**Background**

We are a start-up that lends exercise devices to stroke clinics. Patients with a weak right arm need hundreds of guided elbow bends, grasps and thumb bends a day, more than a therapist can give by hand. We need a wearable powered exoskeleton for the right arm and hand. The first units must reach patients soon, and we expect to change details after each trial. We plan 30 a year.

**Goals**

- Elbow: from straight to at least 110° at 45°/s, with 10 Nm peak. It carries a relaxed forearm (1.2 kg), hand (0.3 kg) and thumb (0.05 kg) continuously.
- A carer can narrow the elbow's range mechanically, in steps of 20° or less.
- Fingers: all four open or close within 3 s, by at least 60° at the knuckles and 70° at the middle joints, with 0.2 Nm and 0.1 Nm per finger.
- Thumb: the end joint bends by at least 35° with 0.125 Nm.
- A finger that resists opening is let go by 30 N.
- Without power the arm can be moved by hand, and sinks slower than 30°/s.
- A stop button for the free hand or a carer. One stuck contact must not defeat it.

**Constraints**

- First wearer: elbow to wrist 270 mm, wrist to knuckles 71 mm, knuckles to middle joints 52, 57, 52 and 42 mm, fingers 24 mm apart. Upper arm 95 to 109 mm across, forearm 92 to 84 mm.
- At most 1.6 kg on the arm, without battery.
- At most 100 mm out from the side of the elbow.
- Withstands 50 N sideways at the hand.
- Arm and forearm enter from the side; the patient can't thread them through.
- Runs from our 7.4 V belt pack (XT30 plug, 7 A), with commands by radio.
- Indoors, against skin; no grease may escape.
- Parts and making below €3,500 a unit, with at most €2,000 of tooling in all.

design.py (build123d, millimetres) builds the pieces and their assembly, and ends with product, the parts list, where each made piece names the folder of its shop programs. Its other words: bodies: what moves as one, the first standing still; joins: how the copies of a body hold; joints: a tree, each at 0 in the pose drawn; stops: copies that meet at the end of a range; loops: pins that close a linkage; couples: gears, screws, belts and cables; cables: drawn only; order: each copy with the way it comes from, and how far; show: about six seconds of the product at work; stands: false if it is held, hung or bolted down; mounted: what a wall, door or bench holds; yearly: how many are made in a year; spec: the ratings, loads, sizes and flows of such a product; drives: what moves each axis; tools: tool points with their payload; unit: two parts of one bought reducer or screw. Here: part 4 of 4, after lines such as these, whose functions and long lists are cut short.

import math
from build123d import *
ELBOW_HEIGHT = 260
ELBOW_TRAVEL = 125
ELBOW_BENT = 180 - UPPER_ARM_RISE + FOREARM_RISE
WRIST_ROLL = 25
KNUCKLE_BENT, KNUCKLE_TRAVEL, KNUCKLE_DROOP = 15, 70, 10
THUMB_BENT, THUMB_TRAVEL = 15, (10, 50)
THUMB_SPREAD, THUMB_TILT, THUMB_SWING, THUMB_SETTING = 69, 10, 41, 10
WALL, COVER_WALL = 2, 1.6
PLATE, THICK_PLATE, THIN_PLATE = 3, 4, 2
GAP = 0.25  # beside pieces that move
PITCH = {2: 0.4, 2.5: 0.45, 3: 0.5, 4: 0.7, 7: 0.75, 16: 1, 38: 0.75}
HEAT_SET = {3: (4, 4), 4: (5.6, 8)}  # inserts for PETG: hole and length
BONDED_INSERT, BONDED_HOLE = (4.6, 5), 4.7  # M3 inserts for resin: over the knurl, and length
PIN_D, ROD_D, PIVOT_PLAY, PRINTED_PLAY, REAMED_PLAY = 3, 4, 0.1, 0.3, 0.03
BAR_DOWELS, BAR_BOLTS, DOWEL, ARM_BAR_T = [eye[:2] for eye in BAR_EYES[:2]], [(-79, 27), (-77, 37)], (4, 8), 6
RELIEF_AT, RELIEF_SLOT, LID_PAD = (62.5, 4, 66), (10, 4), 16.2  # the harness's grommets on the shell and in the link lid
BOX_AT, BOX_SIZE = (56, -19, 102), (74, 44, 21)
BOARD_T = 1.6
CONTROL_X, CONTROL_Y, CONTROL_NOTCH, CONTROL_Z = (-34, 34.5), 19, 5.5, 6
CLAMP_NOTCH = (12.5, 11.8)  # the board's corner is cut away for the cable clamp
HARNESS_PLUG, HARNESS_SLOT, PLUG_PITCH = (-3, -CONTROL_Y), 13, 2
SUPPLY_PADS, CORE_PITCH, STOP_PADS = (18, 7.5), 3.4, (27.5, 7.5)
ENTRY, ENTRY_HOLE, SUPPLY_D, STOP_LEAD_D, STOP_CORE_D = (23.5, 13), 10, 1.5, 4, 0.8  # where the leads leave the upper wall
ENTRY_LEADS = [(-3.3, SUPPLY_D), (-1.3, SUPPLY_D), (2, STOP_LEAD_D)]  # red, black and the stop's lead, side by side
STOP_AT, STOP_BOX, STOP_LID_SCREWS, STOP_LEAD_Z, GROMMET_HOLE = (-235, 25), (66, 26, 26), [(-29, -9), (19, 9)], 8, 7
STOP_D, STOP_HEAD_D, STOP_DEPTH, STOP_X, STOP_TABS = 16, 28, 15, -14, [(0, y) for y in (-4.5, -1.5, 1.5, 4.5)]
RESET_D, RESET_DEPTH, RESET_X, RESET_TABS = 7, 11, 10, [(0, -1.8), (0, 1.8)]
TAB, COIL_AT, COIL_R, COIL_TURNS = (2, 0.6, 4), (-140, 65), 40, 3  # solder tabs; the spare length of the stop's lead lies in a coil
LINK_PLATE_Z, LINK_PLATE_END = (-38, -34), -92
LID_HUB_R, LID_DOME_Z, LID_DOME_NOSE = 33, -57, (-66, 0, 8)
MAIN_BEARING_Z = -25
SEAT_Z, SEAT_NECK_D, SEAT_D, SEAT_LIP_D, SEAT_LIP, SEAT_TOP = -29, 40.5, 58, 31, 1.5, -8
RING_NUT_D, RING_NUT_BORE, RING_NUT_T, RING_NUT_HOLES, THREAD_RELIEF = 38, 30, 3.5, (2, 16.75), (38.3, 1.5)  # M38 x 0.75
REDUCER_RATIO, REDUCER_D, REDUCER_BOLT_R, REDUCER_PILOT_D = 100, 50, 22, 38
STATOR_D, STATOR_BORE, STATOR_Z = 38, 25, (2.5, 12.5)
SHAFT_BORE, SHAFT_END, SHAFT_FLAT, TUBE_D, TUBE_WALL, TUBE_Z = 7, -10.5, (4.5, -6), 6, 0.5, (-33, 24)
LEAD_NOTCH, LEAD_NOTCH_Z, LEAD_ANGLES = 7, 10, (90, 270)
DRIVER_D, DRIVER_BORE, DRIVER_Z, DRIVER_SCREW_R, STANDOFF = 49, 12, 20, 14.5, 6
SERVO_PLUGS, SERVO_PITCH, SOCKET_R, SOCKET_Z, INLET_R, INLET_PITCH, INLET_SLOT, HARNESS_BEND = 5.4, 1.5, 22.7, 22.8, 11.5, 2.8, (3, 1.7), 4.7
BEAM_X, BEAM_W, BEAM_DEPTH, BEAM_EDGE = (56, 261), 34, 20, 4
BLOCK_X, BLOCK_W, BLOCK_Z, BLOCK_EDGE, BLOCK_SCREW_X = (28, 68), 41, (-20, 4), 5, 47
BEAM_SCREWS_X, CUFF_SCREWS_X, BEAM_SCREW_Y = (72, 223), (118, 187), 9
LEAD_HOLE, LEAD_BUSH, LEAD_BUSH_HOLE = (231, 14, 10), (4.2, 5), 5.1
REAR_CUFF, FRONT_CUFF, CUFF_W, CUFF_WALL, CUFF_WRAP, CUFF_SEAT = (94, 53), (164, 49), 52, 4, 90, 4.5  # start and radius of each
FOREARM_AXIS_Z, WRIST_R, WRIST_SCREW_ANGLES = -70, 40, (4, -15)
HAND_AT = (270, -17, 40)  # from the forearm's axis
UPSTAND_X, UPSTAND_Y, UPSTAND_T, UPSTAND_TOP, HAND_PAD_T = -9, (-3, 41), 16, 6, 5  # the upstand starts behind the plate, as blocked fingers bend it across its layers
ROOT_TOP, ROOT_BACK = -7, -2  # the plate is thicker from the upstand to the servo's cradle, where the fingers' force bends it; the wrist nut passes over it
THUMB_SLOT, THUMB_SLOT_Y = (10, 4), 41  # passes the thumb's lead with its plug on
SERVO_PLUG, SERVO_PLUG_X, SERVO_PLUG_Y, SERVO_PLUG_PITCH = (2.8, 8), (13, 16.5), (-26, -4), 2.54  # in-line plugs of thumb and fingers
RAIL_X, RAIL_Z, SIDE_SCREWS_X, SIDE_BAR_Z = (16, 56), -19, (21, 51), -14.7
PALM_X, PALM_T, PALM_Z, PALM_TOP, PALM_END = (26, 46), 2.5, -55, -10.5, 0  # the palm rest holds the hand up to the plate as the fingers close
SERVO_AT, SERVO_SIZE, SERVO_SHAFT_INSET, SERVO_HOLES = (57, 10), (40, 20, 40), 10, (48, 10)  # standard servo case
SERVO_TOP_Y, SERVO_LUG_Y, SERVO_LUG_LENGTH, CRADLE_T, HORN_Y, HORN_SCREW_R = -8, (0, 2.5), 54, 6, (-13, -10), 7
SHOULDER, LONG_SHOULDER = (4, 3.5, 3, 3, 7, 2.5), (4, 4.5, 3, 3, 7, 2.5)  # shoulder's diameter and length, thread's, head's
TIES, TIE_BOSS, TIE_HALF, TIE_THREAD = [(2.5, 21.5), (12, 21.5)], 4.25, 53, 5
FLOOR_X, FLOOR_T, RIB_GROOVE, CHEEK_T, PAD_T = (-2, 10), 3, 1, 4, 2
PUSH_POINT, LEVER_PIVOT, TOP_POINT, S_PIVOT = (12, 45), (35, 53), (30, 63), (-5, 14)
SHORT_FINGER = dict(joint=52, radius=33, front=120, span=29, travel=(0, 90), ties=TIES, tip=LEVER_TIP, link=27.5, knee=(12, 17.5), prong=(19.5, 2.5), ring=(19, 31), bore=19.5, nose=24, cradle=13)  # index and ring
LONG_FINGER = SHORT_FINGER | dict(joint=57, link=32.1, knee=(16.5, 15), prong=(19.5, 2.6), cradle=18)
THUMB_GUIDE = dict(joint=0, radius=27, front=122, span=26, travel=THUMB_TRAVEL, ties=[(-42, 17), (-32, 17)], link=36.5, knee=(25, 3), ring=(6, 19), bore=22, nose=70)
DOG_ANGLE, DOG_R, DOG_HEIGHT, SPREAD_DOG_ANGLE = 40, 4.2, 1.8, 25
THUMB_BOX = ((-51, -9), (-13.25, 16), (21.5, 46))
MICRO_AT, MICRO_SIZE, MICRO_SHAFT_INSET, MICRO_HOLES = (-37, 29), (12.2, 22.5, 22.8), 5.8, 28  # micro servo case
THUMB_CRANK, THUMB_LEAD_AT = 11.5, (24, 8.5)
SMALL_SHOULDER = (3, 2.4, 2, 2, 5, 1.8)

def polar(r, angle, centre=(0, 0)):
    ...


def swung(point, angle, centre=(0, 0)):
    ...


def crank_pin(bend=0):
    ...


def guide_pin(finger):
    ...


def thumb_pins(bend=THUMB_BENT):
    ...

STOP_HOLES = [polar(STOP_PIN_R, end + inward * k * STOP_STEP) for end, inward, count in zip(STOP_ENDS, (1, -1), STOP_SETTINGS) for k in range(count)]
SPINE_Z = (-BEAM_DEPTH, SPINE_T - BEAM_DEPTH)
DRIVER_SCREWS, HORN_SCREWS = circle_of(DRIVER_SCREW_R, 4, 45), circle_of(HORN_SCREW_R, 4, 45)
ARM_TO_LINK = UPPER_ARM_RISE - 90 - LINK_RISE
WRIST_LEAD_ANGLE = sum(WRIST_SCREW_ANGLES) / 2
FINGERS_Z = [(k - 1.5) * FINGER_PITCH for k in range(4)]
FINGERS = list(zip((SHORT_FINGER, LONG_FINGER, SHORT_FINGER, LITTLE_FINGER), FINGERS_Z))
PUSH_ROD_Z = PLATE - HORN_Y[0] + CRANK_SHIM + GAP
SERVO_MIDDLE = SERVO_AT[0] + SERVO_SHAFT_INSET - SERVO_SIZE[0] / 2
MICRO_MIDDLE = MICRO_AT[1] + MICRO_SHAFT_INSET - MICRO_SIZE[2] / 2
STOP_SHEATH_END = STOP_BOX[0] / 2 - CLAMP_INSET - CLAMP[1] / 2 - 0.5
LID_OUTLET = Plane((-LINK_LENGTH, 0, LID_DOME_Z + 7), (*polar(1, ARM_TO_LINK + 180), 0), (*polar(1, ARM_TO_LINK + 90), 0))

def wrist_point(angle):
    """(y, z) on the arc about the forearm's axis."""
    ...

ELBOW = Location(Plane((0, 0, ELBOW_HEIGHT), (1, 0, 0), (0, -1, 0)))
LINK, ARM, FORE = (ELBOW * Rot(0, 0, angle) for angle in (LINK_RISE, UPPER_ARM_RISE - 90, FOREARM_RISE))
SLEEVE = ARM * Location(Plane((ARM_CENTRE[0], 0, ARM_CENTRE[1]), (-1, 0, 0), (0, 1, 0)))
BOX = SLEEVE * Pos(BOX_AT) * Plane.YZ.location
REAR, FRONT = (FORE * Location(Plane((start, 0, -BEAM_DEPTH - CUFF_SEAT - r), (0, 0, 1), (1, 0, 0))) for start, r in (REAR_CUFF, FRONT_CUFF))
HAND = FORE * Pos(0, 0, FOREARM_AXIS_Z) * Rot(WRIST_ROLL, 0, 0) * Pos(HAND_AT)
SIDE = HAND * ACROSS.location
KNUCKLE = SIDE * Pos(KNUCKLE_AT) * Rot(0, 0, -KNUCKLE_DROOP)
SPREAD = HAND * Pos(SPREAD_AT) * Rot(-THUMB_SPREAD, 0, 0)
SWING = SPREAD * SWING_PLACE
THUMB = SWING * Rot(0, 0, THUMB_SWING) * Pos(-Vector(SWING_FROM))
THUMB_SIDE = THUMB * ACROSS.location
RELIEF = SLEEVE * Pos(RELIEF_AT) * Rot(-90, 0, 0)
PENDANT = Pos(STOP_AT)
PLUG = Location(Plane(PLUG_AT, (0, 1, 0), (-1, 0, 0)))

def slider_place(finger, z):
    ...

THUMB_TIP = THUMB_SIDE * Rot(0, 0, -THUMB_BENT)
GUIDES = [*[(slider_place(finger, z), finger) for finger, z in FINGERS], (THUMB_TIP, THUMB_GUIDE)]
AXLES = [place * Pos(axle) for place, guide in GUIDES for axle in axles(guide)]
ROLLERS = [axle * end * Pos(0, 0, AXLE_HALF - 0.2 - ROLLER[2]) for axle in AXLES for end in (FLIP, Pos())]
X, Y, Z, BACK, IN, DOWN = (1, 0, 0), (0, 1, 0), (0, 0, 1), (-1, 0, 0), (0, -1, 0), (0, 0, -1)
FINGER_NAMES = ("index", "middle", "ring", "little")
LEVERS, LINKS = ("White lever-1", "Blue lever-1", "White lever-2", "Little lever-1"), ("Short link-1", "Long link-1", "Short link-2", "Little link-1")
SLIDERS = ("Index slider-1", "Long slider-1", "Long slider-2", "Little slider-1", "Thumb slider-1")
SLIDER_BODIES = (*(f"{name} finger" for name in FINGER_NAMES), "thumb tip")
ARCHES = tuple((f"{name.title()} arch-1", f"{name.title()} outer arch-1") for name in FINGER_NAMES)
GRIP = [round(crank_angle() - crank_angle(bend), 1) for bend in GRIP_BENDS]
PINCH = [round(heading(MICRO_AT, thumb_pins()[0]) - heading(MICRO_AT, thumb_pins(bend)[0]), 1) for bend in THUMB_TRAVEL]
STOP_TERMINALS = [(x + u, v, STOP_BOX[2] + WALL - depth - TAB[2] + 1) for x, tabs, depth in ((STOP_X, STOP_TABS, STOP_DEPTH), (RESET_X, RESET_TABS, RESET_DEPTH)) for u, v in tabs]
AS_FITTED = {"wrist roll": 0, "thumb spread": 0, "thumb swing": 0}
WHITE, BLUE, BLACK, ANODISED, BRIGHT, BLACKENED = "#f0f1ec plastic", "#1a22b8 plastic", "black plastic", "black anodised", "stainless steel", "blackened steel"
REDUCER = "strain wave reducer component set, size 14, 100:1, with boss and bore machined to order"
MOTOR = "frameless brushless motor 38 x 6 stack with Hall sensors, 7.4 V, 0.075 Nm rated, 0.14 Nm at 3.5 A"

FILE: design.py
CROSSED_ROLLERS = "crossed roller bearing CRBH 208 UU, 20 x 36 x 8, with lip seals on both sides, preloaded, 34 Nm static moment"
SEALED_BEARING = "ball bearing 6800-2RS, 10 x 19 x 5, with lip seals on both sides"
ROLLER_BEARING = "ball bearing MR63ZZ, 3 x 6 x 2.5"
SERVO_BUS = "serial bus, reports position, load and temperature, cuts out when blocked or at 60 C"
FINGER_SERVO = f"standard metal-gear servo 7.4 V, 3.4 Nm at stall, torque limit set to 1.2 Nm, {SERVO_BUS}, with 25T disc horn"
THUMB_SERVO = f"micro metal-gear servo 7.4 V, 0.3 Nm at stall, torque limit set to 0.12 Nm, {SERVO_BUS}"


def at(frame, x, y, z=0):
    return list((frame * Pos(x, y, z)).position)


def way(frame, direction):
    return list(((frame * Pos(direction)).position - frame.position).normalized())


def some(name, count, first=1):
    return [f"{name}-{k}" for k in range(first, first + count)]


def one(*names):
    return [f"{name}-1" for name in names]


def tapped(d, points, start, end, male=False):
    return [{"male": male, "d": d, "pitch": PITCH[d], "from": [round(x, 3), round(y, 3), start], "to": [round(x, 3), round(y, 3), end]} for x, y in points]


def made(name, material, finish, folder=None, **more):
    return {name: {"folder": folder or name.lower().replace(" ", "_").replace("-", "_"), "material": material, "finish": finish, **more}}


def several(names, material, finish):
    return {name: entry for each_name in names for name, entry in made(each_name, material, finish).items()}


def bought(standard, *names, **more):
    return {name: {"bought": standard, **more} for name in names}


def hinge(name, on, moves, frame, point=(0, 0), axis=DOWN, **more):
    return {"name": name, "type": "hinge", "on": on, "moves": moves, "at": at(frame, *point), "axis": way(frame, axis), **more}


def loop(first, second, frame, point):
    return {"between": [first, second], "at": at(frame, *point), "axis": way(frame, DOWN)}


def put(copies, frame=None, direction=Z, travel=40):
    copies = [copies] if isinstance(copies, str) else list(copies)
    return {"put": copies, "from": way(frame, direction), "travel": travel} if frame else {"put": copies}


def from_both_sides(name, count, frame, travel=30, first=1):
    return [put(some(name, count, first), frame, DOWN, travel), put(some(name, count, first + count), frame, Z, travel)]


def group(name, *steps):
    return {"group": name, "steps": list(steps)}


def laid_on(copy):
    return {"put": [copy], "in_place": "wound"}


def joined(how, base, copies):
    return [[copy, base, how] for copy in copies]


def lead(d, colour, *legs):
    """A wire through legs of (body, frame, point, direction, point, direction, ...)."""
    return {"d": d, "finish": f"{colour} rubber", "through": [[body, at(frame, *p), way(frame, v)] for body, frame, *path in legs for p, v in zip(path[::2], path[1::2])]}


def through_entry(x, *stations):
    return [item for y in stations for item in ((ENTRY[0] + x, y, ENTRY[1]), Y)]


def hanging(depth):
    """Out of the control box's upper wall, over and down behind the arm."""
    return (-154, 66.5, depth), BACK, (-167, 53, depth), IN, (-172, -8, depth), (-0.35, -1, 0), (-194, -50, depth), (-0.5, -1, 0), (-212, -130, depth), IN


def supply_lead(side, colour):
    """From the control board through the clamp to the plug of the battery pack."""
    x, d = ENTRY_LEADS[side > 0]
    pad, depth = (SUPPLY_PADS[0] + side * CORE_PITCH / 2, SUPPLY_PADS[1], CONTROL_Z + BOARD_T), -at(BOX, ENTRY[0] + x, 0)[1]
    return lead(d, colour, ("upper arm", BOX, pad, Z, *through_entry(x, CLAMP_NOTCH[1] + 0.5, BOX_SIZE[1] / 2 + 2)),
                ("upper arm", ELBOW, *hanging(depth), (-205, 45 - ELBOW_HEIGHT, depth - 35), (0, -1, -0.3)), ("upper arm", PLUG, (-2.5 * side, 0, -16), Z, (-2.5 * side, 0, -8), Z))


def stop_lead():
    """1.1 m of five-core cable, from clamp to clamp."""
    x, d = ENTRY_LEADS[2]
    quarters = 4 * COIL_TURNS
    coil = [item for k in range(quarters) for item in ((*polar(COIL_R, 180 - 90 * k, COIL_AT), d * (0.5 + 1.1 * (quarters - 1 - k) / 4)), (*polar(1, 90 - 90 * k), 0))]
    return lead(d, "black", ("upper arm", BOX, *through_entry(x, CLAMP_NOTCH[1] + 0.5, BOX_SIZE[1] / 2 + 2)), ("upper arm", ELBOW, *hanging(-at(BOX, ENTRY[0] + x, 0)[1])),
                ("upper arm", Pos(), (COIL_AT[0] - COIL_R - 8, COIL_AT[1] - 20, 45), (0.3, 0, -1), *coil), ("upper arm", PENDANT, (STOP_BOX[0] / 2 + 2, 0, STOP_LEAD_Z), BACK, (STOP_SHEATH_END, 0, STOP_LEAD_Z), BACK))


def stop_core_ends(k, tab, colour):
    """A core of that cable, at the board and at a button's tab."""
    u, v = polar(1.1, 180 - 72 * k)
    x, y, z = tab
    return [lead(STOP_CORE_D, colour, ("upper arm", BOX, (STOP_PADS[0] + (k - 2) * PLUG_PITCH, STOP_PADS[1], CONTROL_Z + BOARD_T), Z, (ENTRY[0] + ENTRY_LEADS[2][0] + u, CLAMP_NOTCH[1] + 0.5, ENTRY[1] + v), Y)),
            lead(STOP_CORE_D, colour, ("upper arm", PENDANT, (STOP_SHEATH_END, u, STOP_LEAD_Z + v), BACK, (x + 3, y, z), BACK, (x + TAB[0] / 2, y, z), BACK))]


def harness(core, d, colour):
    """From the control box through the link and up the elbow's tube, in which it twists."""
    x, z, y = HARNESS_PLUG[0] + (core - 0.5) * PLUG_PITCH, CONTROL_Z + BOARD_T + 1.1, core * 1.35
    deep, under, board = LID_DOME_Z + 7, LINK_PLATE_Z[0] - 2.2, DRIVER_Z + BOARD_T
    return lead(d, colour, ("upper arm", BOX, (x, HARNESS_PLUG[1], z), IN, (x, -BOX_SIZE[1] / 2, z), IN),
                ("upper arm", RELIEF, (-core * PLUG_PITCH, 0, -8), Z, (-core * PLUG_PITCH, 0, WALL + 8), Z),
                ("upper arm", LINK * LID_OUTLET.location, (-core * PLUG_PITCH, 0, LID_PAD + WALL + 1), DOWN, (-core * PLUG_PITCH, 0, LID_PAD - 1), DOWN),
                ("upper arm", LINK, (-79, y, deep), X, (-60, y, under), X, (-6.5, y, under), X, (0, y, under + 6.5), Z, (0, y, TUBE_Z[0] + 5), Z),
                ("forearm", FORE, (0, y, board), Z, (-HARNESS_BEND, core * 2, board + HARNESS_BEND), BACK, (HARNESS_BEND - INLET_R, core * 2, board + HARNESS_BEND), BACK,
                 (-INLET_R, core * INLET_PITCH, board), DOWN))


def motor_lead(angle, y, pin, d, colour):
    low = LEAD_NOTCH_Z + 2
    bend = (SOCKET_Z - low) / 2
    return lead(d, colour, ("forearm", FORE * Rot(0, 0, angle), (STATOR_D / 2, y, low), X, (SOCKET_R, y, low), X, (SOCKET_R + bend - 0.3, (y + pin) / 2, low + bend), Z, (SOCKET_R, pin, SOCKET_Z), BACK))


def plug_pin(plug, core, end):
    return SERVO_PLUG_X[plug], SERVO_PLUG_Y[end], ROOT_TOP + SERVO_PLUG[1] / 2 + core * SERVO_PLUG_PITCH


def servo_extension(plug, core, d, colour):
    """A core from the driver board along the spine and through the wrist to its plug in the hand; it bows up as the wrist is rolled back.
    Its crimped contact is threaded through the wrist's bushes, and then latches in the plug's housing."""
    side, offset = 1 - 2 * plug, core * d
    y, r, floor = side * (SERVO_PLUGS + 1) + offset, SOCKET_R + 4, SPINE_Z[1] + 3
    wrist_y, wrist_z = wrist_point(WRIST_LEAD_ANGLE)
    run, through = 1.6 * side + offset, (wrist_y + offset, wrist_z - 0.6 * side)
    return lead(d, colour, ("forearm", FORE, (SOCKET_R - 1, side * SERVO_PLUGS + core * SERVO_PITCH, SOCKET_Z), X, (r, y, SOCKET_Z - 5), DOWN, (r, y, -1), DOWN, (r + 5, y, -6), X, (BLOCK_SCREW_X + 6, y, -6), X,
                            (BEAM_SCREWS_X[0] - 4, run, -7), X, (BEAM_X[0] + 35, run, floor), X, (LEAD_HOLE[0] - 9, run, floor), X, (LEAD_HOLE[0], run, sum(SPINE_Z) / 2), (1, 0, -1.5),
                            (BEAM_X[1] - 10, *through), X, (BEAM_X[1] + UPSTAND_T + THICK_PLATE, *through), X),
                ("hand", HAND, (SERVO_PLUG_X[plug] + 2.5 - 2 * plug + offset, 22, plug - 4), IN, plug_pin(plug, core, 1), IN))


def plug_loop(plug, core):
    """A servo's own lead turns up and back from its plug."""
    x, y, z = plug_pin(plug, core, 0)
    return (x, y, z), IN, (x + core, y - 6 + core, ROOT_TOP + 11), Z, (x + 1.2 * core, y + 2, ROOT_TOP + 17), Y


def finger_servo_lead(core, colour):
    rear = SERVO_MIDDLE - SERVO_SIZE[0] / 2
    return lead(1.1, colour, ("hand", HAND, *plug_loop(1, core), (SERVO_PLUG_X[1] + 1.2 * core, 14, 7), Y, (rear, 24 - core * SERVO_PITCH, SERVO_AT[1] - 6), X))


def thumb_servo_lead(core, colour):
    """Down through the hand plate and under the bracket, with slack for both its settings."""
    x, (y, z), offset = SERVO_PLUG_X[0] + 0.8 * core, THUMB_LEAD_AT, -0.8 * core
    return lead(0.8, colour, ("hand", HAND, *plug_loop(0, core), (x, 34, 5), Y, (x, THUMB_SLOT_Y, -4), DOWN, (x, THUMB_SLOT_Y, RAIL_Z), DOWN),
                ("thumb base", THUMB, (-61 - offset, 4, 9.5), (-0.1, 1, 0), (-57 - offset, y - 7, z), (0.3, 1, 0), (THUMB_BOX[0][0], y + offset, z), X,
                 (MICRO_AT[0] - 3.5, y - core * SERVO_PITCH, z), X, (MICRO_AT[0], y - core * SERVO_PITCH, MICRO_MIDDLE - MICRO_SIZE[2] / 2), Z))


def roller_steps(k):
    """Both axles into a slider, and a roller on each end of them."""
    place = GUIDES[k][0]
    return [put(some("Guide pin", 2, 2 * k + 1), place), *[put([f"Roller outer ring-{n + 1}", f"Roller inner ring-{n + 1}"], ROLLERS[n], Z, 15) for n in range(4 * k, 4 * k + 4)]]


def finger_group(k):
    place = KNUCKLE * Pos(0, 0, FINGERS_Z[k])
    return group(FINGER_NAMES[k], put(SLIDERS[k]), put(LINKS[k], place, Y), *roller_steps(k), put(LEVERS[k], place, Y, 60), put(f"Lever pin-{k + 1}", place),
                 put(ARCHES[k][0], place, DOWN, 20), put(f"Nose spacer-{k + 1}", place, Z, 20), put(ARCHES[k][1], place, Z, 20), put(f"Nose screw-{k + 1}", place, Z, 25))


def slider_body(k):
    return [SLIDERS[k], *some("Guide pin", 2, 2 * k + 1), *some("Roller inner ring", 4, 4 * k + 1)]


product = {
    "name": "Arm and hand rehabilitation exoskeleton",
    "yearly": 30,
    "pieces": {
        **several(["Rear cuff", "Hand plate"], "PETG", WHITE), **several(["Link lid", "Front cuff"], "PETG", BLUE), **several(["Arm shell", "Control box", "Box lid", "Box clamp", "Stop clamp"], "PETG", BLACK),
        **several(["Stop box", "Stop lid"], "PETG", "yellow plastic"),
        # The resin is a tough, skin-safe grade.
        **several(["Link housing", "Hub disc", "Hub ring", "Beam", "Block", "Hand cover", "Thumb arm", "Thumb cover", "Rib", "Long slider", "Little slider", "Thumb slider"], "resin", WHITE),
        **several(["Hub drum", "Hub cap", "Knuckle bar", "Thumb saddle"], "resin", BLUE),
        **made("Index slider", "resin", WHITE, "long_slider"),
        **made("Index arch", "acetal (POM)", WHITE, "short_arch"), **made("Ring arch", "acetal (POM)", WHITE, "short_arch"),
        **made("Index outer arch", "acetal (POM)", WHITE, "short_outer_arch"), **made("Ring outer arch", "acetal (POM)", WHITE, "short_outer_arch"),
        **made("Middle arch", "acetal (POM)", BLUE, "long_arch"), **made("Middle outer arch", "acetal (POM)", BLUE, "long_outer_arch"),
        **several(["Little arch", "Little outer arch", "Thumb arch"], "acetal (POM)", BLUE),
        **made("White lever", "resin", WHITE, "lever"), **made("Blue lever", "resin", BLUE, "lever"), **made("Little lever", "resin", BLUE),
        **made("Cheek", "aluminium 6061-T6", "#1a22b8 paint", threads=tapped(SHOULDER[2], [(0, 0)], 0, CHEEK_T)),
        **several(["Lower strap", "Upper strap", "Lower flap", "Upper flap", "Rear strap", "Front strap", "Rear flap", "Front flap"], "fabric", "black fabric"),
        **several(["Lower pad", "Upper pad", "Rear lining", "Front lining", "Elbow pad", "Hand pad", "Palm pad", "Knuckle pad", "Cradle pad"], "foam", "black foam"),
        **several(["Thumb strap", "Thumb flap"], "fabric", "blue fabric"),
        **made("Arm bar", "aluminium 7075-T6", ANODISED),
        **made("Link plate", "aluminium 7075-T6", ANODISED, threads=tapped(4, [swung(p, ARM_TO_LINK) for p in BAR_BOLTS] + STOP_HOLES, 0, THICK_PLATE)),
        **made("Spine", "aluminium 5052-H32", ANODISED),
        **several(["Side bar", "Crank", "Push rod", "Thumb link", "Wrist nut"], "aluminium 6061-T6", "aluminium"),
        **several(["Short link", "Long link", "Little link"], "stainless spring steel 301", BRIGHT),
        **several(["S-link", "Palm rest"], "aluminium 5052-H32", "aluminium"),
        **several(["Elbow hub", "Motor housing", "Motor cap"], "aluminium 6061-T6", "aluminium"),
        **made("Bearing seat", "aluminium 6061-T6", "aluminium", threads=tapped(RING_NUT_D, [(0, 0)], SEAT_Z, MAIN_BEARING_Z)),
        **made("Ring nut", "aluminium 6061-T6", "aluminium", threads=tapped(RING_NUT_D, [(0, 0)], MAIN_BEARING_Z - RING_NUT_T, MAIN_BEARING_Z, True)),
        **made("Tie rod", "stainless steel 303", BRIGHT, threads=[thread for end in (-1, 1) for thread in tapped(PIN_D, [(0, 0)], end * TIE_HALF, end * (TIE_HALF - TIE_THREAD), True)]),
        **made("Motor shaft", "stainless steel 303", BRIGHT), **several(["Top rod", "Lever rod", "Lower rod"], "stainless steel 420", BRIGHT),
        **made("Cable tube", "phenolic laminate", "#7a4a25 plastic"),
        **several(["Control board", "Driver board"], "FR4", "green plastic"),
        **bought("INSERT M3x4", "Box insert", "Servo insert", "Rail insert", "Palm insert"),
        **bought("bond-in insert M3 x 5, 4.6 over its knurl", "Link insert", "Drum insert", "Beam insert", material="brass C360", finish="brass", grams=0.35, threads=tapped(3, [(0, 0)], 0, -BONDED_INSERT[1])),
        **bought("heat-set insert M4 x 8, for a 5.6 hole", "Shell insert", material="brass C360", finish="brass", grams=0.9, threads=tapped(4, [(0, 0)], 0, -HEAT_SET[4][1])),
        **bought("ISO7380 M4x8", "Stop screw"), **bought("ISO7380 M4x12", "Bar bolt"), **bought("ISO7380 M4x14", "Bar screw", finish=BLACKENED),
        **bought("ISO4762 M4x30", "Spread bolt", finish=BRIGHT), **bought("ISO7045 M4x20", "Block screw", finish=BRIGHT),
        **bought("ISO7380 M3x6", "Cap screw", "Box screw", "Drum screw", "Palm screw", finish=BLACKENED),
        **bought("ISO7380 M3x10", "Spine screw", "Beam screw", finish=BRIGHT), **bought("ISO7380 M3x16", "Swing bolt", finish=BRIGHT), **bought("ISO7380 M3x8", "Servo screw", "Side screw", finish=BRIGHT),
        **bought("ISO10642 M3x6", "Crank screw"), **bought("ISO10642 M3x8", "Hub screw"), **bought("ISO10642 M3x14", "Cuff screw"), **bought("ISO10642 M3x16", "Link screw"),
        **bought("ISO4762 M2.5x10", "Flexspline screw"), **bought("ISO4762 M3x30", "Reducer bolt"), **bought("ISO4762 M3x25", "Wrist screw"),
        **bought("ISO7380 M2.5x6", "Rod screw", finish=BRIGHT), **bought("ISO7380 M2.5x8", "Top rod screw", finish=BRIGHT), **bought("ISO7045 M2x6", "Horn screw"),
        **bought("TAPPING 2.2x6.5", "Board screw"), **bought("TAPPING 2x6.5", "Thumb servo screw"), **bought("TAPPING 2.2x9.5", "Box lid screw", "Stop lid screw", "Clamp screw", "Thumb cover screw"), **bought("TAPPING 2.9x9.5", "Cover screw"),
        **bought("TAPPING 2.2x19", "Nose screw", finish=BRIGHT), **bought("nylon spacer 2.4 x 4.5 x 9", "Nose spacer", material="PA6", finish=WHITE, grams=0.1),
        **bought("ISO 8734 hardened dowel pin 5 x 24", "Stop pin", material="bearing steel 100Cr6", finish="steel", grams=3.7),
        **bought("ISO2338 4x8", "Bar dowel"), **bought("ISO2338 3x6", "Lever pin"), **bought("ISO2338 3x14", "Guide pin"), **bought("ISO2338 3x22", "Arch pin"),
        **bought("DIN6799 3.2", "Rod clip"), **bought("ISO4032 M3", "Tie nut", "Swing nut"), **bought("ISO10511 M4", "Spread nut"),
        **bought("ISO7089 M2.5", "Rod washer"), **bought("ISO7089 M3", "Swing washer"), **bought("ISO7089 M4", "Bar washer", "Slot washer", finish=BLACKENED), **bought("NYLON M3", "Board washer"),
        **bought("pair of serrated locking plates (rosettes) 18 mm, 36 teeth, for M4, with drive pins, 8 Nm", "Lug rosette", "Arm rosette", material="aluminium 6061-T6", finish="aluminium", grams=1.5),
        **bought("ISO 7093 large washer M4", "Spread washer", material="stainless steel 304", finish=BRIGHT, grams=0.8),
        **bought(SEALED_BEARING, "Motor inner ring", material="bearing steel 100Cr6", finish="steel", grams=2),
        **bought(SEALED_BEARING, "Motor outer ring", material="bearing steel 100Cr6", finish="steel", grams=3.5),
        **bought("NBR lip seal G 6 x 10 x 2", "Tube seal", material="rubber NBR", finish="black rubber", grams=0.2),
        **bought(CROSSED_ROLLERS, "Main inner ring", material="bearing steel 100Cr6", finish="steel", grams=17),
        **bought(CROSSED_ROLLERS, "Main outer ring", material="bearing steel 100Cr6", finish="steel", grams=23),
        **bought(ROLLER_BEARING, "Roller inner ring", material="bearing steel 100Cr6", finish="steel", grams=0.1),
        **bought(ROLLER_BEARING, "Roller outer ring", material="bearing steel 100Cr6", finish="steel", grams=0.18),

        **bought("standoff M3 x 6, male and female, 5.5 across flats", "Standoff", material="aluminium 6061-T6", finish="aluminium", grams=0.45,
                 threads=tapped(3, [(0, 0)], STANDOFF, 1.2) + tapped(3, [(0, 0)], 0, -STANDOFF, True)),
        **bought("DIN 988 shim ring 4 x 8 x 1", "Crank shim", material="stainless steel 304", finish=BRIGHT, grams=0.3),
        **bought("nylon cable bush 4.2 x 5 x 4", "Lead bush", material="PA6", finish=WHITE, grams=0.1),
        **bought("nylon cable bush 4.2 x 5 x 5", "Spine bush", material="PA6", finish=WHITE, grams=0.1),
        **bought("shoulder screw 4 x 4.5, M3 x 3, with locking patch", "Crank pivot", "S-link pivot", material="stainless steel 304", finish=BRIGHT, grams=1.3,
                 threads=tapped(3, [(0, 0)], 0, -LONG_SHOULDER[3], True)),
        **bought("shoulder screw 4 x 3.5, M3 x 3, with locking patch", "Knuckle pivot", material="stainless steel 304", finish=BRIGHT, grams=1.2, threads=tapped(3, [(0, 0)], 0, -SHOULDER[3], True)),
        **bought("shoulder screw 3 x 2.4, M2 x 2, with locking patch", "Thumb pivot", material="stainless steel 304", finish=BRIGHT, grams=0.4, threads=tapped(2, [(0, 0)], 0, -SMALL_SHOULDER[3], True)),
        **bought(REDUCER, "Circular spline", material="alloy steel 42CrMo4", finish="steel", grams=30),
        **bought(REDUCER, "Flexspline", material="alloy steel 42CrMo4", finish="steel", grams=12),
        **bought(REDUCER, "Wave generator", material="alloy steel 42CrMo4", finish="steel", grams=20),
        **bought(MOTOR, "Stator", material="electrical steel M270-35A", finish="copper", grams=36),
        **bought(MOTOR, "Rotor", material="steel C45", finish="steel", grams=17),
        **bought("diametral ring magnet 6 x 11 x 4, N38", "Encoder magnet", material="steel C45", finish="nickel", grams=2),
        **bought(FINGER_SERVO, "Finger servo", material="aluminium 6061-T6", finish="#b8922e paint", grams=62),
        **bought(FINGER_SERVO, "Finger servo output", material="aluminium 6061-T6", finish="aluminium", grams=4, threads=tapped(3, HORN_SCREWS, -HORN_Y[0], -HORN_Y[1])),
        **bought(THUMB_SERVO, "Thumb servo", material="ABS", finish=BLACK, grams=13),
        **bought(THUMB_SERVO, "Thumb servo output", material="brass C360", finish="brass", grams=1, threads=tapped(2, [(0, 0)], -THIN_PLATE / 2 - GAP - 2, -THIN_PLATE / 2 - GAP - 7)),
        **bought("aluminium horn for a micro servo, 11.5 long, M2", "Thumb horn", material="aluminium 6061-T6", finish="aluminium", grams=0.8,
                 threads=tapped(2, [(THUMB_CRANK, 0)], -THIN_PLATE / 2 - GAP, -THIN_PLATE / 2 - GAP - 2)),
        **bought("latching mushroom stop button 16 mm, two separate normally closed contacts with direct opening, 30 V 1 A", "Stop button", material="PA6", finish="red plastic", grams=16,
                 threads=tapped(STOP_D, [(0, 0)], 0, -10, True)),
        **bought("panel nut M16 x 1", "Button nut", material="PA6", finish=BLACK, grams=0.4, threads=tapped(STOP_D, [(0, 0)], 0, 3)),
        **bought("momentary push button 7 mm, normally open, 30 V 3 A", "Reset button", material="PA6", finish=BLUE, grams=1.5, threads=tapped(RESET_D, [(0, 0)], 0, -6, True)),
        **bought("panel nut M7 x 0.75", "Reset nut", material="brass C360", finish="nickel", grams=0.7, threads=tapped(RESET_D, [(0, 0)], 0, 2)),
        **bought("membrane grommet for a 10 mm hole, pierced for three leads", "Grommet", material="rubber", finish="black rubber", grams=0.5),
        **bought("grommet for a 7 mm hole and a 4 mm lead", "Stop grommet", material="rubber", finish="black rubber", grams=0.3),
        **bought("split strain-relief grommet for a 10 x 4 slot, three cores", "Harness grommet", material="rubber", finish="black rubber", grams=0.2),
        **bought("oval grommet for a 14 x 10 slot in 5 mm plate", "Spine grommet", material="rubber", finish="black rubber", grams=0.3),
        **bought("in-line servo plug and socket, 3 pins, 3 A", "Servo plug", material="PA6", finish=BLACK, grams=0.8),
        **bought("adhesive rubber cable clamp, three cores", "Harness clamp", material="rubber", finish="black rubber", grams=0.1),
        **bought("XT30 supply plug, 15 A", "Supply plug", material="PA6", finish=BLACK, grams=1.5),
    },
    "bodies": {
        "upper arm": one("Arm shell"),
        "forearm": [*one("Main outer ring", "Ring nut", "Bearing seat", "Circular spline", "Motor housing", "Stator", "Motor cap", "Tube seal", "Driver board", "Hub disc", "Hub drum", "Harness clamp", "Drum insert",
                         "Hub ring", "Hub cap", "Cap screw", "Spine", "Spine grommet", "Stop pin", "Beam", "Block", "Block screw", "Wrist nut"),
                    *[f"{end} {piece}-1" for end in ("Rear", "Front") for piece in ("cuff", "lining", "strap", "flap")],
                    *some("Motor outer ring", 2), *some("Reducer bolt", 6), *some("Board washer", 4), *some("Standoff", 4), *some("Drum screw", 4), *some("Spine screw", 4),
                    *some("Beam insert", 8), *some("Cuff screw", 4), *some("Beam screw", 4), *some("Wrist screw", 2), *one("Spine bush", "Lead bush")],
        "elbow rotor": [*one("Motor shaft", "Rotor", "Wave generator"), *some("Motor inner ring", 2)],
        "hand": [*one("Hand plate", "Hand pad", "Palm rest", "Palm pad", "Hand cover", "Finger servo", "Lug rosette", "Spread bolt", "Spread nut"), *some("Spread washer", 2), *some("Servo plug", 2), *some("Cover screw", 4),
                 *some("Servo insert", 4), *some("Servo screw", 4), *some("Palm insert", 2), *some("Palm screw", 2), *some("Side bar", 2), *some("Rail insert", 4), *some("Side screw", 4), *some("S-link pivot", 2)],
        "crank": [*one("Finger servo output", "Crank", "Crank pivot", "Crank shim"), *some("Crank screw", 4)],
        "push rod": one("Push rod"),
        "knuckles": [*one("Knuckle bar", "Knuckle pad", "Lower rod", "Rod clip", "Lever rod"), *some("Cheek", 2), *some("Knuckle pivot", 2), *some("Tie rod", 2), *some("Tie nut", 4), *some("Rib", 3),
                     *some("Rod washer", 4), *some("Rod screw", 4), *sum(ARCHES, ()), *some("Nose spacer", 4), *some("Nose screw", 4), *some("Cradle pad", 4)],
        "S-links": [*some("S-link", 2), "Top rod-1", *some("Top rod screw", 2)],
        **{f"{name} lever": [LEVERS[k], f"Lever pin-{k + 1}"] for k, name in enumerate(FINGER_NAMES)},
        **{f"{name} link": [LINKS[k]] for k, name in enumerate(FINGER_NAMES)},
        **{name: slider_body(k) for k, name in enumerate(SLIDER_BODIES)},
        **{f"roller {k + 1}": [f"Roller outer ring-{k + 1}"] for k in range(len(ROLLERS))},
        "thumb arm": one("Thumb arm", "Arm rosette"),
        "thumb base": [*one("Thumb saddle", "Thumb strap", "Thumb flap", "Thumb servo", "Thumb cover"), *some("Swing bolt", 2), *some("Swing washer", 2), *some("Swing nut", 2),
                       *some("Thumb arch", 2), *some("Arch pin", 2), *some("Thumb servo screw", 2), *some("Thumb cover screw", 2)],
        "thumb crank": one("Thumb servo output", "Thumb horn", "Horn screw", "Thumb pivot"),
        "thumb link": one("Thumb link"),
    },
    "joins": [
        # Screws and nuts that have no lock of their own take medium thread locker. The rod washers are clamped to the rods' ends, and the levers turn clear of them.
        *joined("press", "Arm shell-1", some("Shell insert", 3) + some("Box insert", 2)),  # melted in, as are those of the hand plate
        *joined("press", "Hand plate-1", some("Servo insert", 4) + some("Rail insert", 4) + some("Palm insert", 2)),
        # Resin doesn't melt: its inserts are set in epoxy, and each bears on the piece that its screw holds.
        *joined("glue", "Link housing-1", some("Link insert", 4)), *joined("glue", "Beam-1", some("Beam insert", 8)), ["Drum insert-1", "Hub drum-1", "glue"],
        # Straps are loop webbing and flaps are hook tape. Each is fixed at one end only, and closes on the other.
        *joined("glue", "Arm shell-1", one("Lower strap", "Upper strap", "Lower pad", "Upper pad")), *[[f"{name} flap-1", f"{name} strap-1", "sew"] for name in ("Lower", "Upper")],
        *[join for name in ("Rear", "Front") for join in joined("glue", f"{name} cuff-1", one(f"{name} lining", f"{name} strap", f"{name} flap"))],
        ["Grommet-1", "Control box-1", "snap"], ["Elbow pad-1", "Link lid-1", "glue"], ["Hand pad-1", "Hand plate-1", "glue"], ["Palm pad-1", "Palm rest-1", "glue"],
        *joined("glue", "Knuckle bar-1", ["Knuckle pad-1", *some("Cradle pad", 4), *some("Rib", 3)]),
        *joined("glue", "Hand plate-1", some("Servo plug", 2)),  # only the socket is stuck down, and the plug pulls out
        # The reducer's grease is shut in by the sealed bearings, the tube seal, and flange sealant on both faces of the circular spline.
        ["Main inner ring-1", "Elbow hub-1", "press"], *joined("press", "Bearing seat-1", one("Main outer ring", "Stop pin")), *joined("press", "Link plate-1", some("Bar dowel", 2)),
        *joined("press", "Motor shaft-1", some("Motor inner ring", 2)), ["Wave generator-1", "Motor shaft-1", "glue"],
        ["Motor outer ring-1", "Motor housing-1", "press"], ["Motor outer ring-2", "Motor cap-1", "glue"], ["Tube seal-1", "Motor cap-1", "press"],
        ["Stator-1", "Motor housing-1", "glue"], ["Rotor-1", "Motor shaft-1", "glue"], ["Cable tube-1", "Elbow hub-1", "glue"], ["Encoder magnet-1", "Cable tube-1", "glue"],
        *[[f"Lever pin-{k + 1}", lever, "glue"] for k, lever in enumerate(LEVERS)],
        *[[f"Guide pin-{k + 1}", SLIDERS[k // 2], "glue"] for k in range(len(AXLES))],
        *[[f"Roller inner ring-{k + 1}", f"Guide pin-{k // 2 + 1}", "glue"] for k in range(len(ROLLERS))],
        *joined("glue", "Thumb saddle-1", some("Arch pin", 2) + one("Thumb strap", "Thumb flap")), ["Lug rosette-1", "Hand plate-1", "glue"], ["Arm rosette-1", "Thumb arm-1", "glue"],
        ["Spine bush-1", "Spine-1", "glue"], ["Lead bush-1", "Wrist nut-1", "glue"], ["Harness clamp-1", "Driver board-1", "glue"], *joined("glue", "Motor cap-1", some("Board washer", 4)),
    ],
    "joints": [
        hinge("elbow", "upper arm", "forearm", FORE, axis=Z, range=[-ELBOW_BENT, ELBOW_TRAVEL - ELBOW_BENT]),
        hinge("elbow rotor", "forearm", "elbow rotor", FORE, axis=Z),
        hinge("wrist roll", "forearm", "hand", FORE, (HAND_AT[0], 0, FOREARM_AXIS_Z), X, range=[-WRIST_ROLL, 0], holds_by=one("Wrist nut", "Hand plate")),
        hinge("grip", "hand", "crank", SIDE, SERVO_AT, range=GRIP, after=AS_FITTED),
        hinge("push rod", "crank", "push rod", SIDE, crank_pin()),
        hinge("knuckles", "hand", "knuckles", KNUCKLE),
        hinge("S-links", "hand", "S-links", KNUCKLE, S_PIVOT),
        *[joint for name, (finger, z) in zip(FINGER_NAMES, FINGERS) for joint in (
            hinge(f"{name} lever", "knuckles", f"{name} lever", KNUCKLE, (*LEVER_PIVOT, z)),
            hinge(f"{name} link", f"{name} lever", f"{name} link", KNUCKLE, (*finger["tip"], z)),
            hinge(f"{name} finger", "knuckles", f"{name} finger", KNUCKLE, (finger["joint"], 0, z)))],
        hinge("thumb spread", "hand", "thumb arm", SPREAD, axis=X, range=[-THUMB_SETTING, THUMB_SETTING], holds_by=one("Arm rosette", "Lug rosette")),
        hinge("thumb swing", "thumb arm", "thumb base", SWING, axis=Z, range=[-THUMB_SETTING, THUMB_SETTING], holds_by=one("Thumb saddle", "Thumb arm")),
        hinge("thumb", "thumb base", "thumb crank", THUMB_SIDE, MICRO_AT, range=PINCH, after=AS_FITTED),
        hinge("thumb link", "thumb crank", "thumb link", THUMB_SIDE, thumb_pins()[0]),
        hinge("thumb tip", "thumb base", "thumb tip", THUMB_SIDE),
        *[hinge(f"roller {k + 1}", SLIDER_BODIES[k // 4], f"roller {k + 1}", place) for k, place in enumerate(ROLLERS)],
    ],
    "loops": [
        loop("push rod", "knuckles", KNUCKLE, (*PUSH_POINT, PUSH_ROD_Z + PLATE / 2)),
        *[closed for name, (finger, z) in zip(FINGER_NAMES, FINGERS) for closed in (
            loop(f"{name} lever", "S-links", KNUCKLE, (*TOP_POINT, z)), loop(f"{name} link", f"{name} finger", KNUCKLE, (*guide_pin(finger), z)))],
        loop("thumb link", "thumb tip", THUMB_SIDE, thumb_pins()[1]),
    ],
    "couples": [{"follows": "elbow rotor", "drive": "elbow", "ratio": REDUCER_RATIO, "between": one("Wave generator", "Flexspline"), "unit": True}],
    "stops": [
        *[{"joint": "elbow", "at": end, "between": ["Stop pin-1", screw]} for end, screw in zip((-ELBOW_BENT, ELBOW_TRAVEL - ELBOW_BENT), some("Stop screw", 2))],
        *[{"joint": "grip", "at": end, "between": one("Crank", "Hand plate")} for end in GRIP],
        *[{"joint": "thumb", "at": end, "between": [f"Roller outer ring-{k}", "Thumb arch-1"]} for end, k in zip(PINCH, (19, 17))],
        {"joint": "wrist roll", "at": -WRIST_ROLL, "between": ["Wrist screw-2", "Hand plate-1"]}, {"joint": "wrist roll", "at": 0, "between": ["Wrist screw-1", "Hand plate-1"]},
        *[{"joint": joint, "at": end, "between": one("Thumb arm", other)} for joint, other in (("thumb spread", "Hand plate"), ("thumb swing", "Thumb saddle")) for end in (-THUMB_SETTING, THUMB_SETTING)],
    ],
    "drives": [  # the reducer passes on 72% of the motor's torque; a servo bears a third of its stall torque for good, and its peak is its torque limit, which a carer can set lower
        {"joint": "elbow", "by": one("Stator", "Rotor"), "rated": 5.4, "peak": 10, "speed": 45, "brake": False},
        {"joint": "grip", "by": one("Finger servo", "Finger servo output"), "rated": 1.1, "peak": 1.2, "speed": 60, "brake": False},
        {"joint": "thumb", "by": one("Thumb servo", "Thumb servo output"), "rated": 0.1, "peak": 0.12, "speed": 60, "brake": False},
    ],
    "tools": [  # the wearer's forearm, hand and thumb
        {"on": "Rear cuff-1", "at": at(REAR, 0, 0, CUFF_W / 2), "payload_kg": 1.2},
        {"on": "Long slider-1", "at": at(slider_place(*FINGERS[1]), LONG_FINGER["ring"][1], 0), "payload_kg": 0.3},
        {"on": "Thumb slider-1", "at": at(THUMB_TIP, THUMB_GUIDE["ring"][1], 0), "payload_kg": 0.05},
    ],
    # 7.4 V, 5.6 A peak: from the 2S pack on the belt (2.6 Ah, with its own protection and fuse; left out), by the XT30 plug and the 0.5 mm2 supply pair, to the control board's 7 A fuse.
    # Two relays in series behind the fuse, each 8 A at 30 V DC, feed the motor rail and so all three drives. The stop button, on 1.1 m of five-core lead for the free hand or a carer,
    # breaks each relay's 40 mA coil by a contact of its own. The second relay holds itself, so power returns only with the reset button, which first charges the rail through 4.7 ohms.
    # The controller reads the voltage behind each relay, and refuses to run once either channel has stuck.
    # 3.3 V, 0.4 A: regulator on the control board, ahead of the relays, for the radio and controller.
    # 7.4 V motor rail: from the relays through the 0.5 mm2 harness, with one data wire, to the driver board, where a suppressor diode clamps it.
    # 3.3 V, 0.05 A: regulator on the driver board, for its controller, the elbow encoder on the board (SPI) and the Hall sensors (flat five-core lead).
    # Elbow motor, 3.5 A peak: three half bridges on the driver board, three phase leads. It has no holding brake, so that the arm can be freed;
    # without power three transistors short its phases, and the arm sinks at some 20 degrees a second.
    # Finger servo, 1.3 A at its torque limit, and thumb servo, 0.3 A: motor rail through a resettable fuse each (1.5 A, 0.5 A) and the servo bus, by three cores through the beam and a plug under the hand cover.
    "cables": [
        supply_lead(-1, "red"), supply_lead(1, "black"), stop_lead(),
        *[end for k, (tab, colour) in enumerate(zip((0, 1, 4, 5, 3), ("brown", "white", "yellow", "green", "grey"))) for end in stop_core_ends(k, STOP_TERMINALS[tab], colour)],
        lead(STOP_CORE_D, "green", ("upper arm", PENDANT * Pos(-TAB[0] / 2, 0), STOP_TERMINALS[5], BACK), ("upper arm", PENDANT * Pos(TAB[0] / 2, 0), STOP_TERMINALS[2], BACK)),
        harness(-1, 1.5, "black"), harness(0, 1, "white"), harness(1, 1.5, "red"),
        *[motor_lead(LEAD_ANGLES[0], k * PLUG_PITCH, (k + 0.5) * PLUG_PITCH, 1.3, colour) for k, colour in ((-1, "yellow"), (0, "green"), (1, "blue"))],
        motor_lead(LEAD_ANGLES[1], 0, 0, 0.8, "grey"),
        *[wire for core, colour in ((-1, "black"), (0, "red"), (1, "white")) for wire in (servo_extension(1, core, 1.1, colour), finger_servo_lead(core, colour))],
        *[wire for core, colour in ((-1, "grey"), (0, "white"), (1, "light grey")) for wire in (servo_extension(0, core, 0.8, colour), thumb_servo_lead(core, colour))],
    ],
    "order": [
        put("Bearing seat-1"),
        put(one("Main outer ring", "Main inner ring"), FORE, DOWN),
        put("Ring nut-1", FORE, DOWN), put("Stop pin-1", FORE, DOWN),
        put("Elbow hub-1", FORE, DOWN), put("Cable tube-1", FORE, Z, 70),
        put("Flexspline-1", FORE, Z, 50), put(some("Flexspline screw", 8), FORE, Z, 50), put("Circular spline-1", FORE, Z, 50),
        group("rotor", put("Motor shaft-1"), put("Rotor-1", FORE), put(["Motor outer ring-2", "Motor inner ring-2"], FORE)),
        group("motor", put("Motor housing-1"), put(["Motor outer ring-1", "Motor inner ring-1"], FORE), put("Stator-1", FORE), put("@rotor", FORE), put("Motor cap-1", FORE),
              put("Wave generator-1", FORE, DOWN)),
        put("@motor", FORE, Z, 50), put(some("Reducer bolt", 6), FORE), put("Tube seal-1", FORE), put("Encoder magnet-1", FORE),
        put("Spine-1", FORE, DOWN), put(some("Spine screw", 4), FORE, DOWN), put("Spine bush-1", FORE, X), put("Spine grommet-1", FORE, Z, 10),
        group("link", put("Link housing-1"), put(some("Link insert", 4), LINK, DOWN)),
        group("link plate", put("Link plate-1"), put(some("Bar dowel", 2), LINK, DOWN), put("Arm bar-1", LINK, DOWN), put(some("Bar washer", 2), LINK, DOWN), put(some("Bar bolt", 2), LINK, DOWN)),
        put("@link", LINK, DOWN), put("@link plate", LINK, DOWN), put(some("Hub screw", 6), LINK, DOWN), put(some("Stop screw", 2), LINK, DOWN),
        group("link lid", put("Link lid-1"), put("Harness grommet-2", ARM, Y, 10)), put("@link lid", LINK, DOWN), put(some("Link screw", 4), LINK, DOWN), put("Elbow pad-1", LINK, DOWN),
        put("Hub disc-1", FORE, Z, 50), put(some("Board washer", 4), FORE), put("Driver board-1", FORE), put(some("Standoff", 4), FORE), put("Harness clamp-1", FORE),
        group("drum", put("Hub drum-1"), put("Drum insert-1", FORE)),
        put("@drum", FORE), put(some("Drum screw", 4), FORE), put("Hub ring-1", FORE), put("Hub cap-1", FORE), put("Cap screw-1", FORE),
        group("beam", put("Beam-1"), put(some("Beam insert", 8), FORE, DOWN)),
        put("@beam", FORE), put(some("Beam screw", 4), FORE, DOWN), put("Block-1", FORE, Z, 60), put("Block screw-1", FORE),
        *[group(f"{name} cuff", put(f"{name} cuff-1"), put(f"{name} lining-1", FORE, X, 60)) for name in ("Rear", "Front")],
        put("@Rear cuff", FORE, DOWN, 60), put("@Front cuff", FORE, DOWN, 60), put(some("Cuff screw", 4), FORE, DOWN, 20),
        *[finger_group(k) for k in range(4)],
        group("fingers", put("Knuckle bar-1"), put("Knuckle pad-1", KNUCKLE, IN), put(some("Cradle pad", 4), KNUCKLE, IN), put(some("Rib", 3), KNUCKLE, Y, 70),
              *[put("@" + name, KNUCKLE, X, 80) for name in FINGER_NAMES],
              put(some("Tie rod", 2), KNUCKLE, Z, 120), *from_both_sides("Cheek", 1, KNUCKLE), *from_both_sides("Tie nut", 2, KNUCKLE),
              put("Lever rod-1", KNUCKLE, Z, 110), put("Top rod-1", KNUCKLE, Z, 110),
              put("Push rod-1", KNUCKLE, BACK), put("Lower rod-1", KNUCKLE, Z, 90), put("Rod clip-1", KNUCKLE, BACK, 20),
              *[step for name in ("Rod washer", "Rod screw") for first in (1, 3) for step in from_both_sides(name, 1, KNUCKLE, 30, first)]),
        group("thumb guide", put("Thumb slider-1"), put("Thumb link-1", THUMB_SIDE, Y), *roller_steps(4), put("Thumb arch-1", THUMB_SIDE, DOWN), put("Thumb arch-2", THUMB_SIDE)),
        group("thumb", put("Thumb saddle-1"), put(one("Thumb servo", "Thumb servo output"), THUMB_SIDE, DOWN), put(some("Thumb servo screw", 2), THUMB_SIDE, DOWN),
              put("Thumb horn-1", THUMB_SIDE), put("Horn screw-1", THUMB_SIDE), put("@thumb guide", THUMB, X, 60), put(some("Arch pin", 2), THUMB_SIDE), put("Thumb pivot-1", THUMB_SIDE),
              put("Thumb cover-1", THUMB, Z, 60), put(some("Thumb cover screw", 2), THUMB, DOWN),
              put("Thumb arm-1", SWING), put(some("Swing nut", 2), SWING, DOWN), put(some("Swing washer", 2), SWING), put(some("Swing bolt", 2), SWING),
              put(one("Arm rosette", "Lug rosette"), SPREAD, X, 8), laid_on("Thumb flap-1"), laid_on("Thumb strap-1")),
        group("hand", put("Hand plate-1"), put(some("Servo insert", 4), SIDE), *from_both_sides("Rail insert", 2, SIDE), put(some("Palm insert", 2), SIDE), put(some("Servo plug", 2), HAND),
              put(one("Finger servo", "Finger servo output"), HAND, Z, 60), put(some("Servo screw", 4), SIDE, Z, 12), put("Crank-1", SIDE), put(some("Crank screw", 4), SIDE),
              put("@fingers", HAND, (1, 0, 1), 90), put("Crank shim-1", HAND, Z, 30), put("Crank pivot-1", SIDE),
              put("Palm rest-1", SIDE, Z, 60), put(some("Palm screw", 2), SIDE),
              *from_both_sides("Side bar", 1, SIDE), *from_both_sides("Side screw", 2, SIDE), *from_both_sides("Knuckle pivot", 1, SIDE),
              *from_both_sides("S-link", 1, SIDE), *from_both_sides("S-link pivot", 1, SIDE), *from_both_sides("Top rod screw", 1, SIDE),
              {"put": ["@thumb"], "path": [[5 * v for v in way(SPREAD, BACK)], [60 * v for v in way(SPREAD, (0, *polar(1, SPREAD_DOG_ANGLE)))]]},
              put("Spread washer-1", HAND, BACK), put("Spread washer-2", HAND, X, 5), put("Spread nut-1", HAND, Z, 30), put("Spread bolt-1", HAND, BACK)),
        group("wrist nut", put("Wrist nut-1"), put("Lead bush-1", FORE, X)),
        put("@hand", FORE, X, 60), put("@wrist nut", HAND, Z, 60), put(some("Wrist screw", 2), FORE, BACK, 30),
        put("Hand cover-1", HAND, Z, 80), put(some("Cover screw", 4), HAND, DOWN, 15), put("Hand pad-1", HAND, DOWN, 20), put("Palm pad-1", HAND, Y, 60),
        group("shell", put("Arm shell-1"), put(some("Shell insert", 3), ARM), put(some("Box insert", 2), BOX), put("Harness grommet-1", RELIEF, DOWN, 10),
              put(one("Lower pad", "Upper pad"), SLEEVE, BACK, 40), *[laid_on(copy) for copy in one("Lower strap", "Upper strap", "Lower flap", "Upper flap")],
              put("Control box-1", BOX), put(some("Box screw", 2), BOX), put("Control board-1", BOX), put(some("Board screw", 3), BOX),
              put("Grommet-1", BOX, Y, 10), put("Box clamp-1", BOX), put(some("Clamp screw", 2), BOX), put("Box lid-1", BOX), put(some("Box lid screw", 3), BOX)),
        put("@shell", ARM, Y, 160), put(some("Slot washer", 3), ARM), put(some("Bar screw", 3), ARM),
        *[laid_on(copy) for copy in one("Rear flap", "Rear strap", "Front flap", "Front strap")],
        group("stop lid", put("Stop lid-1"), put(one("Stop button", "Reset button"), PENDANT), put(one("Button nut", "Reset nut"), PENDANT, DOWN)),
        group("stop", put("Stop box-1"), put("Stop grommet-1", PENDANT, X, 15), put("Stop clamp-1", PENDANT), put(some("Clamp screw", 2, 3), PENDANT),
              put("@stop lid", PENDANT), put(some("Stop lid screw", 2), PENDANT)),
        put("@stop", PENDANT),
        put("Supply plug-1", FORE, DOWN),
    ],
    "show": [
        {"move": {**AS_FITTED, "elbow": -68, "grip": GRIP[0], "thumb": PINCH[0]}, "seconds": 2},
        {"move": {**AS_FITTED, "grip": GRIP[1], "thumb": 50}, "seconds": 1.2},
        {"move": {**AS_FITTED, "elbow": 20}, "seconds": 2},
        {"move": {**AS_FITTED, "elbow": 0, "grip": 0, "thumb": 0}, "seconds": 1},
    ],
    "stands": False,
    "mounted": one("Arm shell", "Supply plug"),  # the wearer's upper arm holds the shell, and the battery pack the plug
    "spec": {"grams": 1200, "volts": 7.4,
             "work": [{"drive": "grip", "by": "motor", "out": "knuckles", "travel": KNUCKLE_TRAVEL, "newtons": 800, "rated": 1200},
                      {"drive": "grip", "by": "motor", "out": "index finger", "travel": SHORT_FINGER["travel"][1] - 1, "newtons": 400, "rated": 1200},
                      {"drive": "thumb", "by": "motor", "out": "thumb tip", "travel": THUMB_TRAVEL[1] - THUMB_TRAVEL[0], "newtons": 125, "rated": 120}],
             "loads": [{"joint": "elbow", "newton_metres": 10}, {"joint": "grip", "newton_metres": 2}, {"joint": "thumb", "newton_metres": 0.3}, {"joint": "wrist roll", "newton_metres": 1.5},
                       {"on": "Front cuff-1", "newtons": 53, "way": way(FORE, IN)}, {"on": "Hand plate-1", "newtons": 50, "way": way(HAND, Z)},
                       {"on": "Palm rest-1", "newtons": 50, "way": way(HAND, DOWN), "at": at(HAND, sum(PALM_X) / 2, PALM_END - 15, PALM_Z)},
                       # one blocked finger, or the thumb, at its servo's torque limit
                       {"on": "Long slider-1", "newtons": 50, "way": way(slider_place(*FINGERS[1]), Y)}, {"on": "Little slider-1", "newtons": 58, "way": way(slider_place(*FINGERS[3]), Y)},
                       {"on": "Thumb slider-1", "newtons": 33, "way": way(THUMB, Z)}]},
}
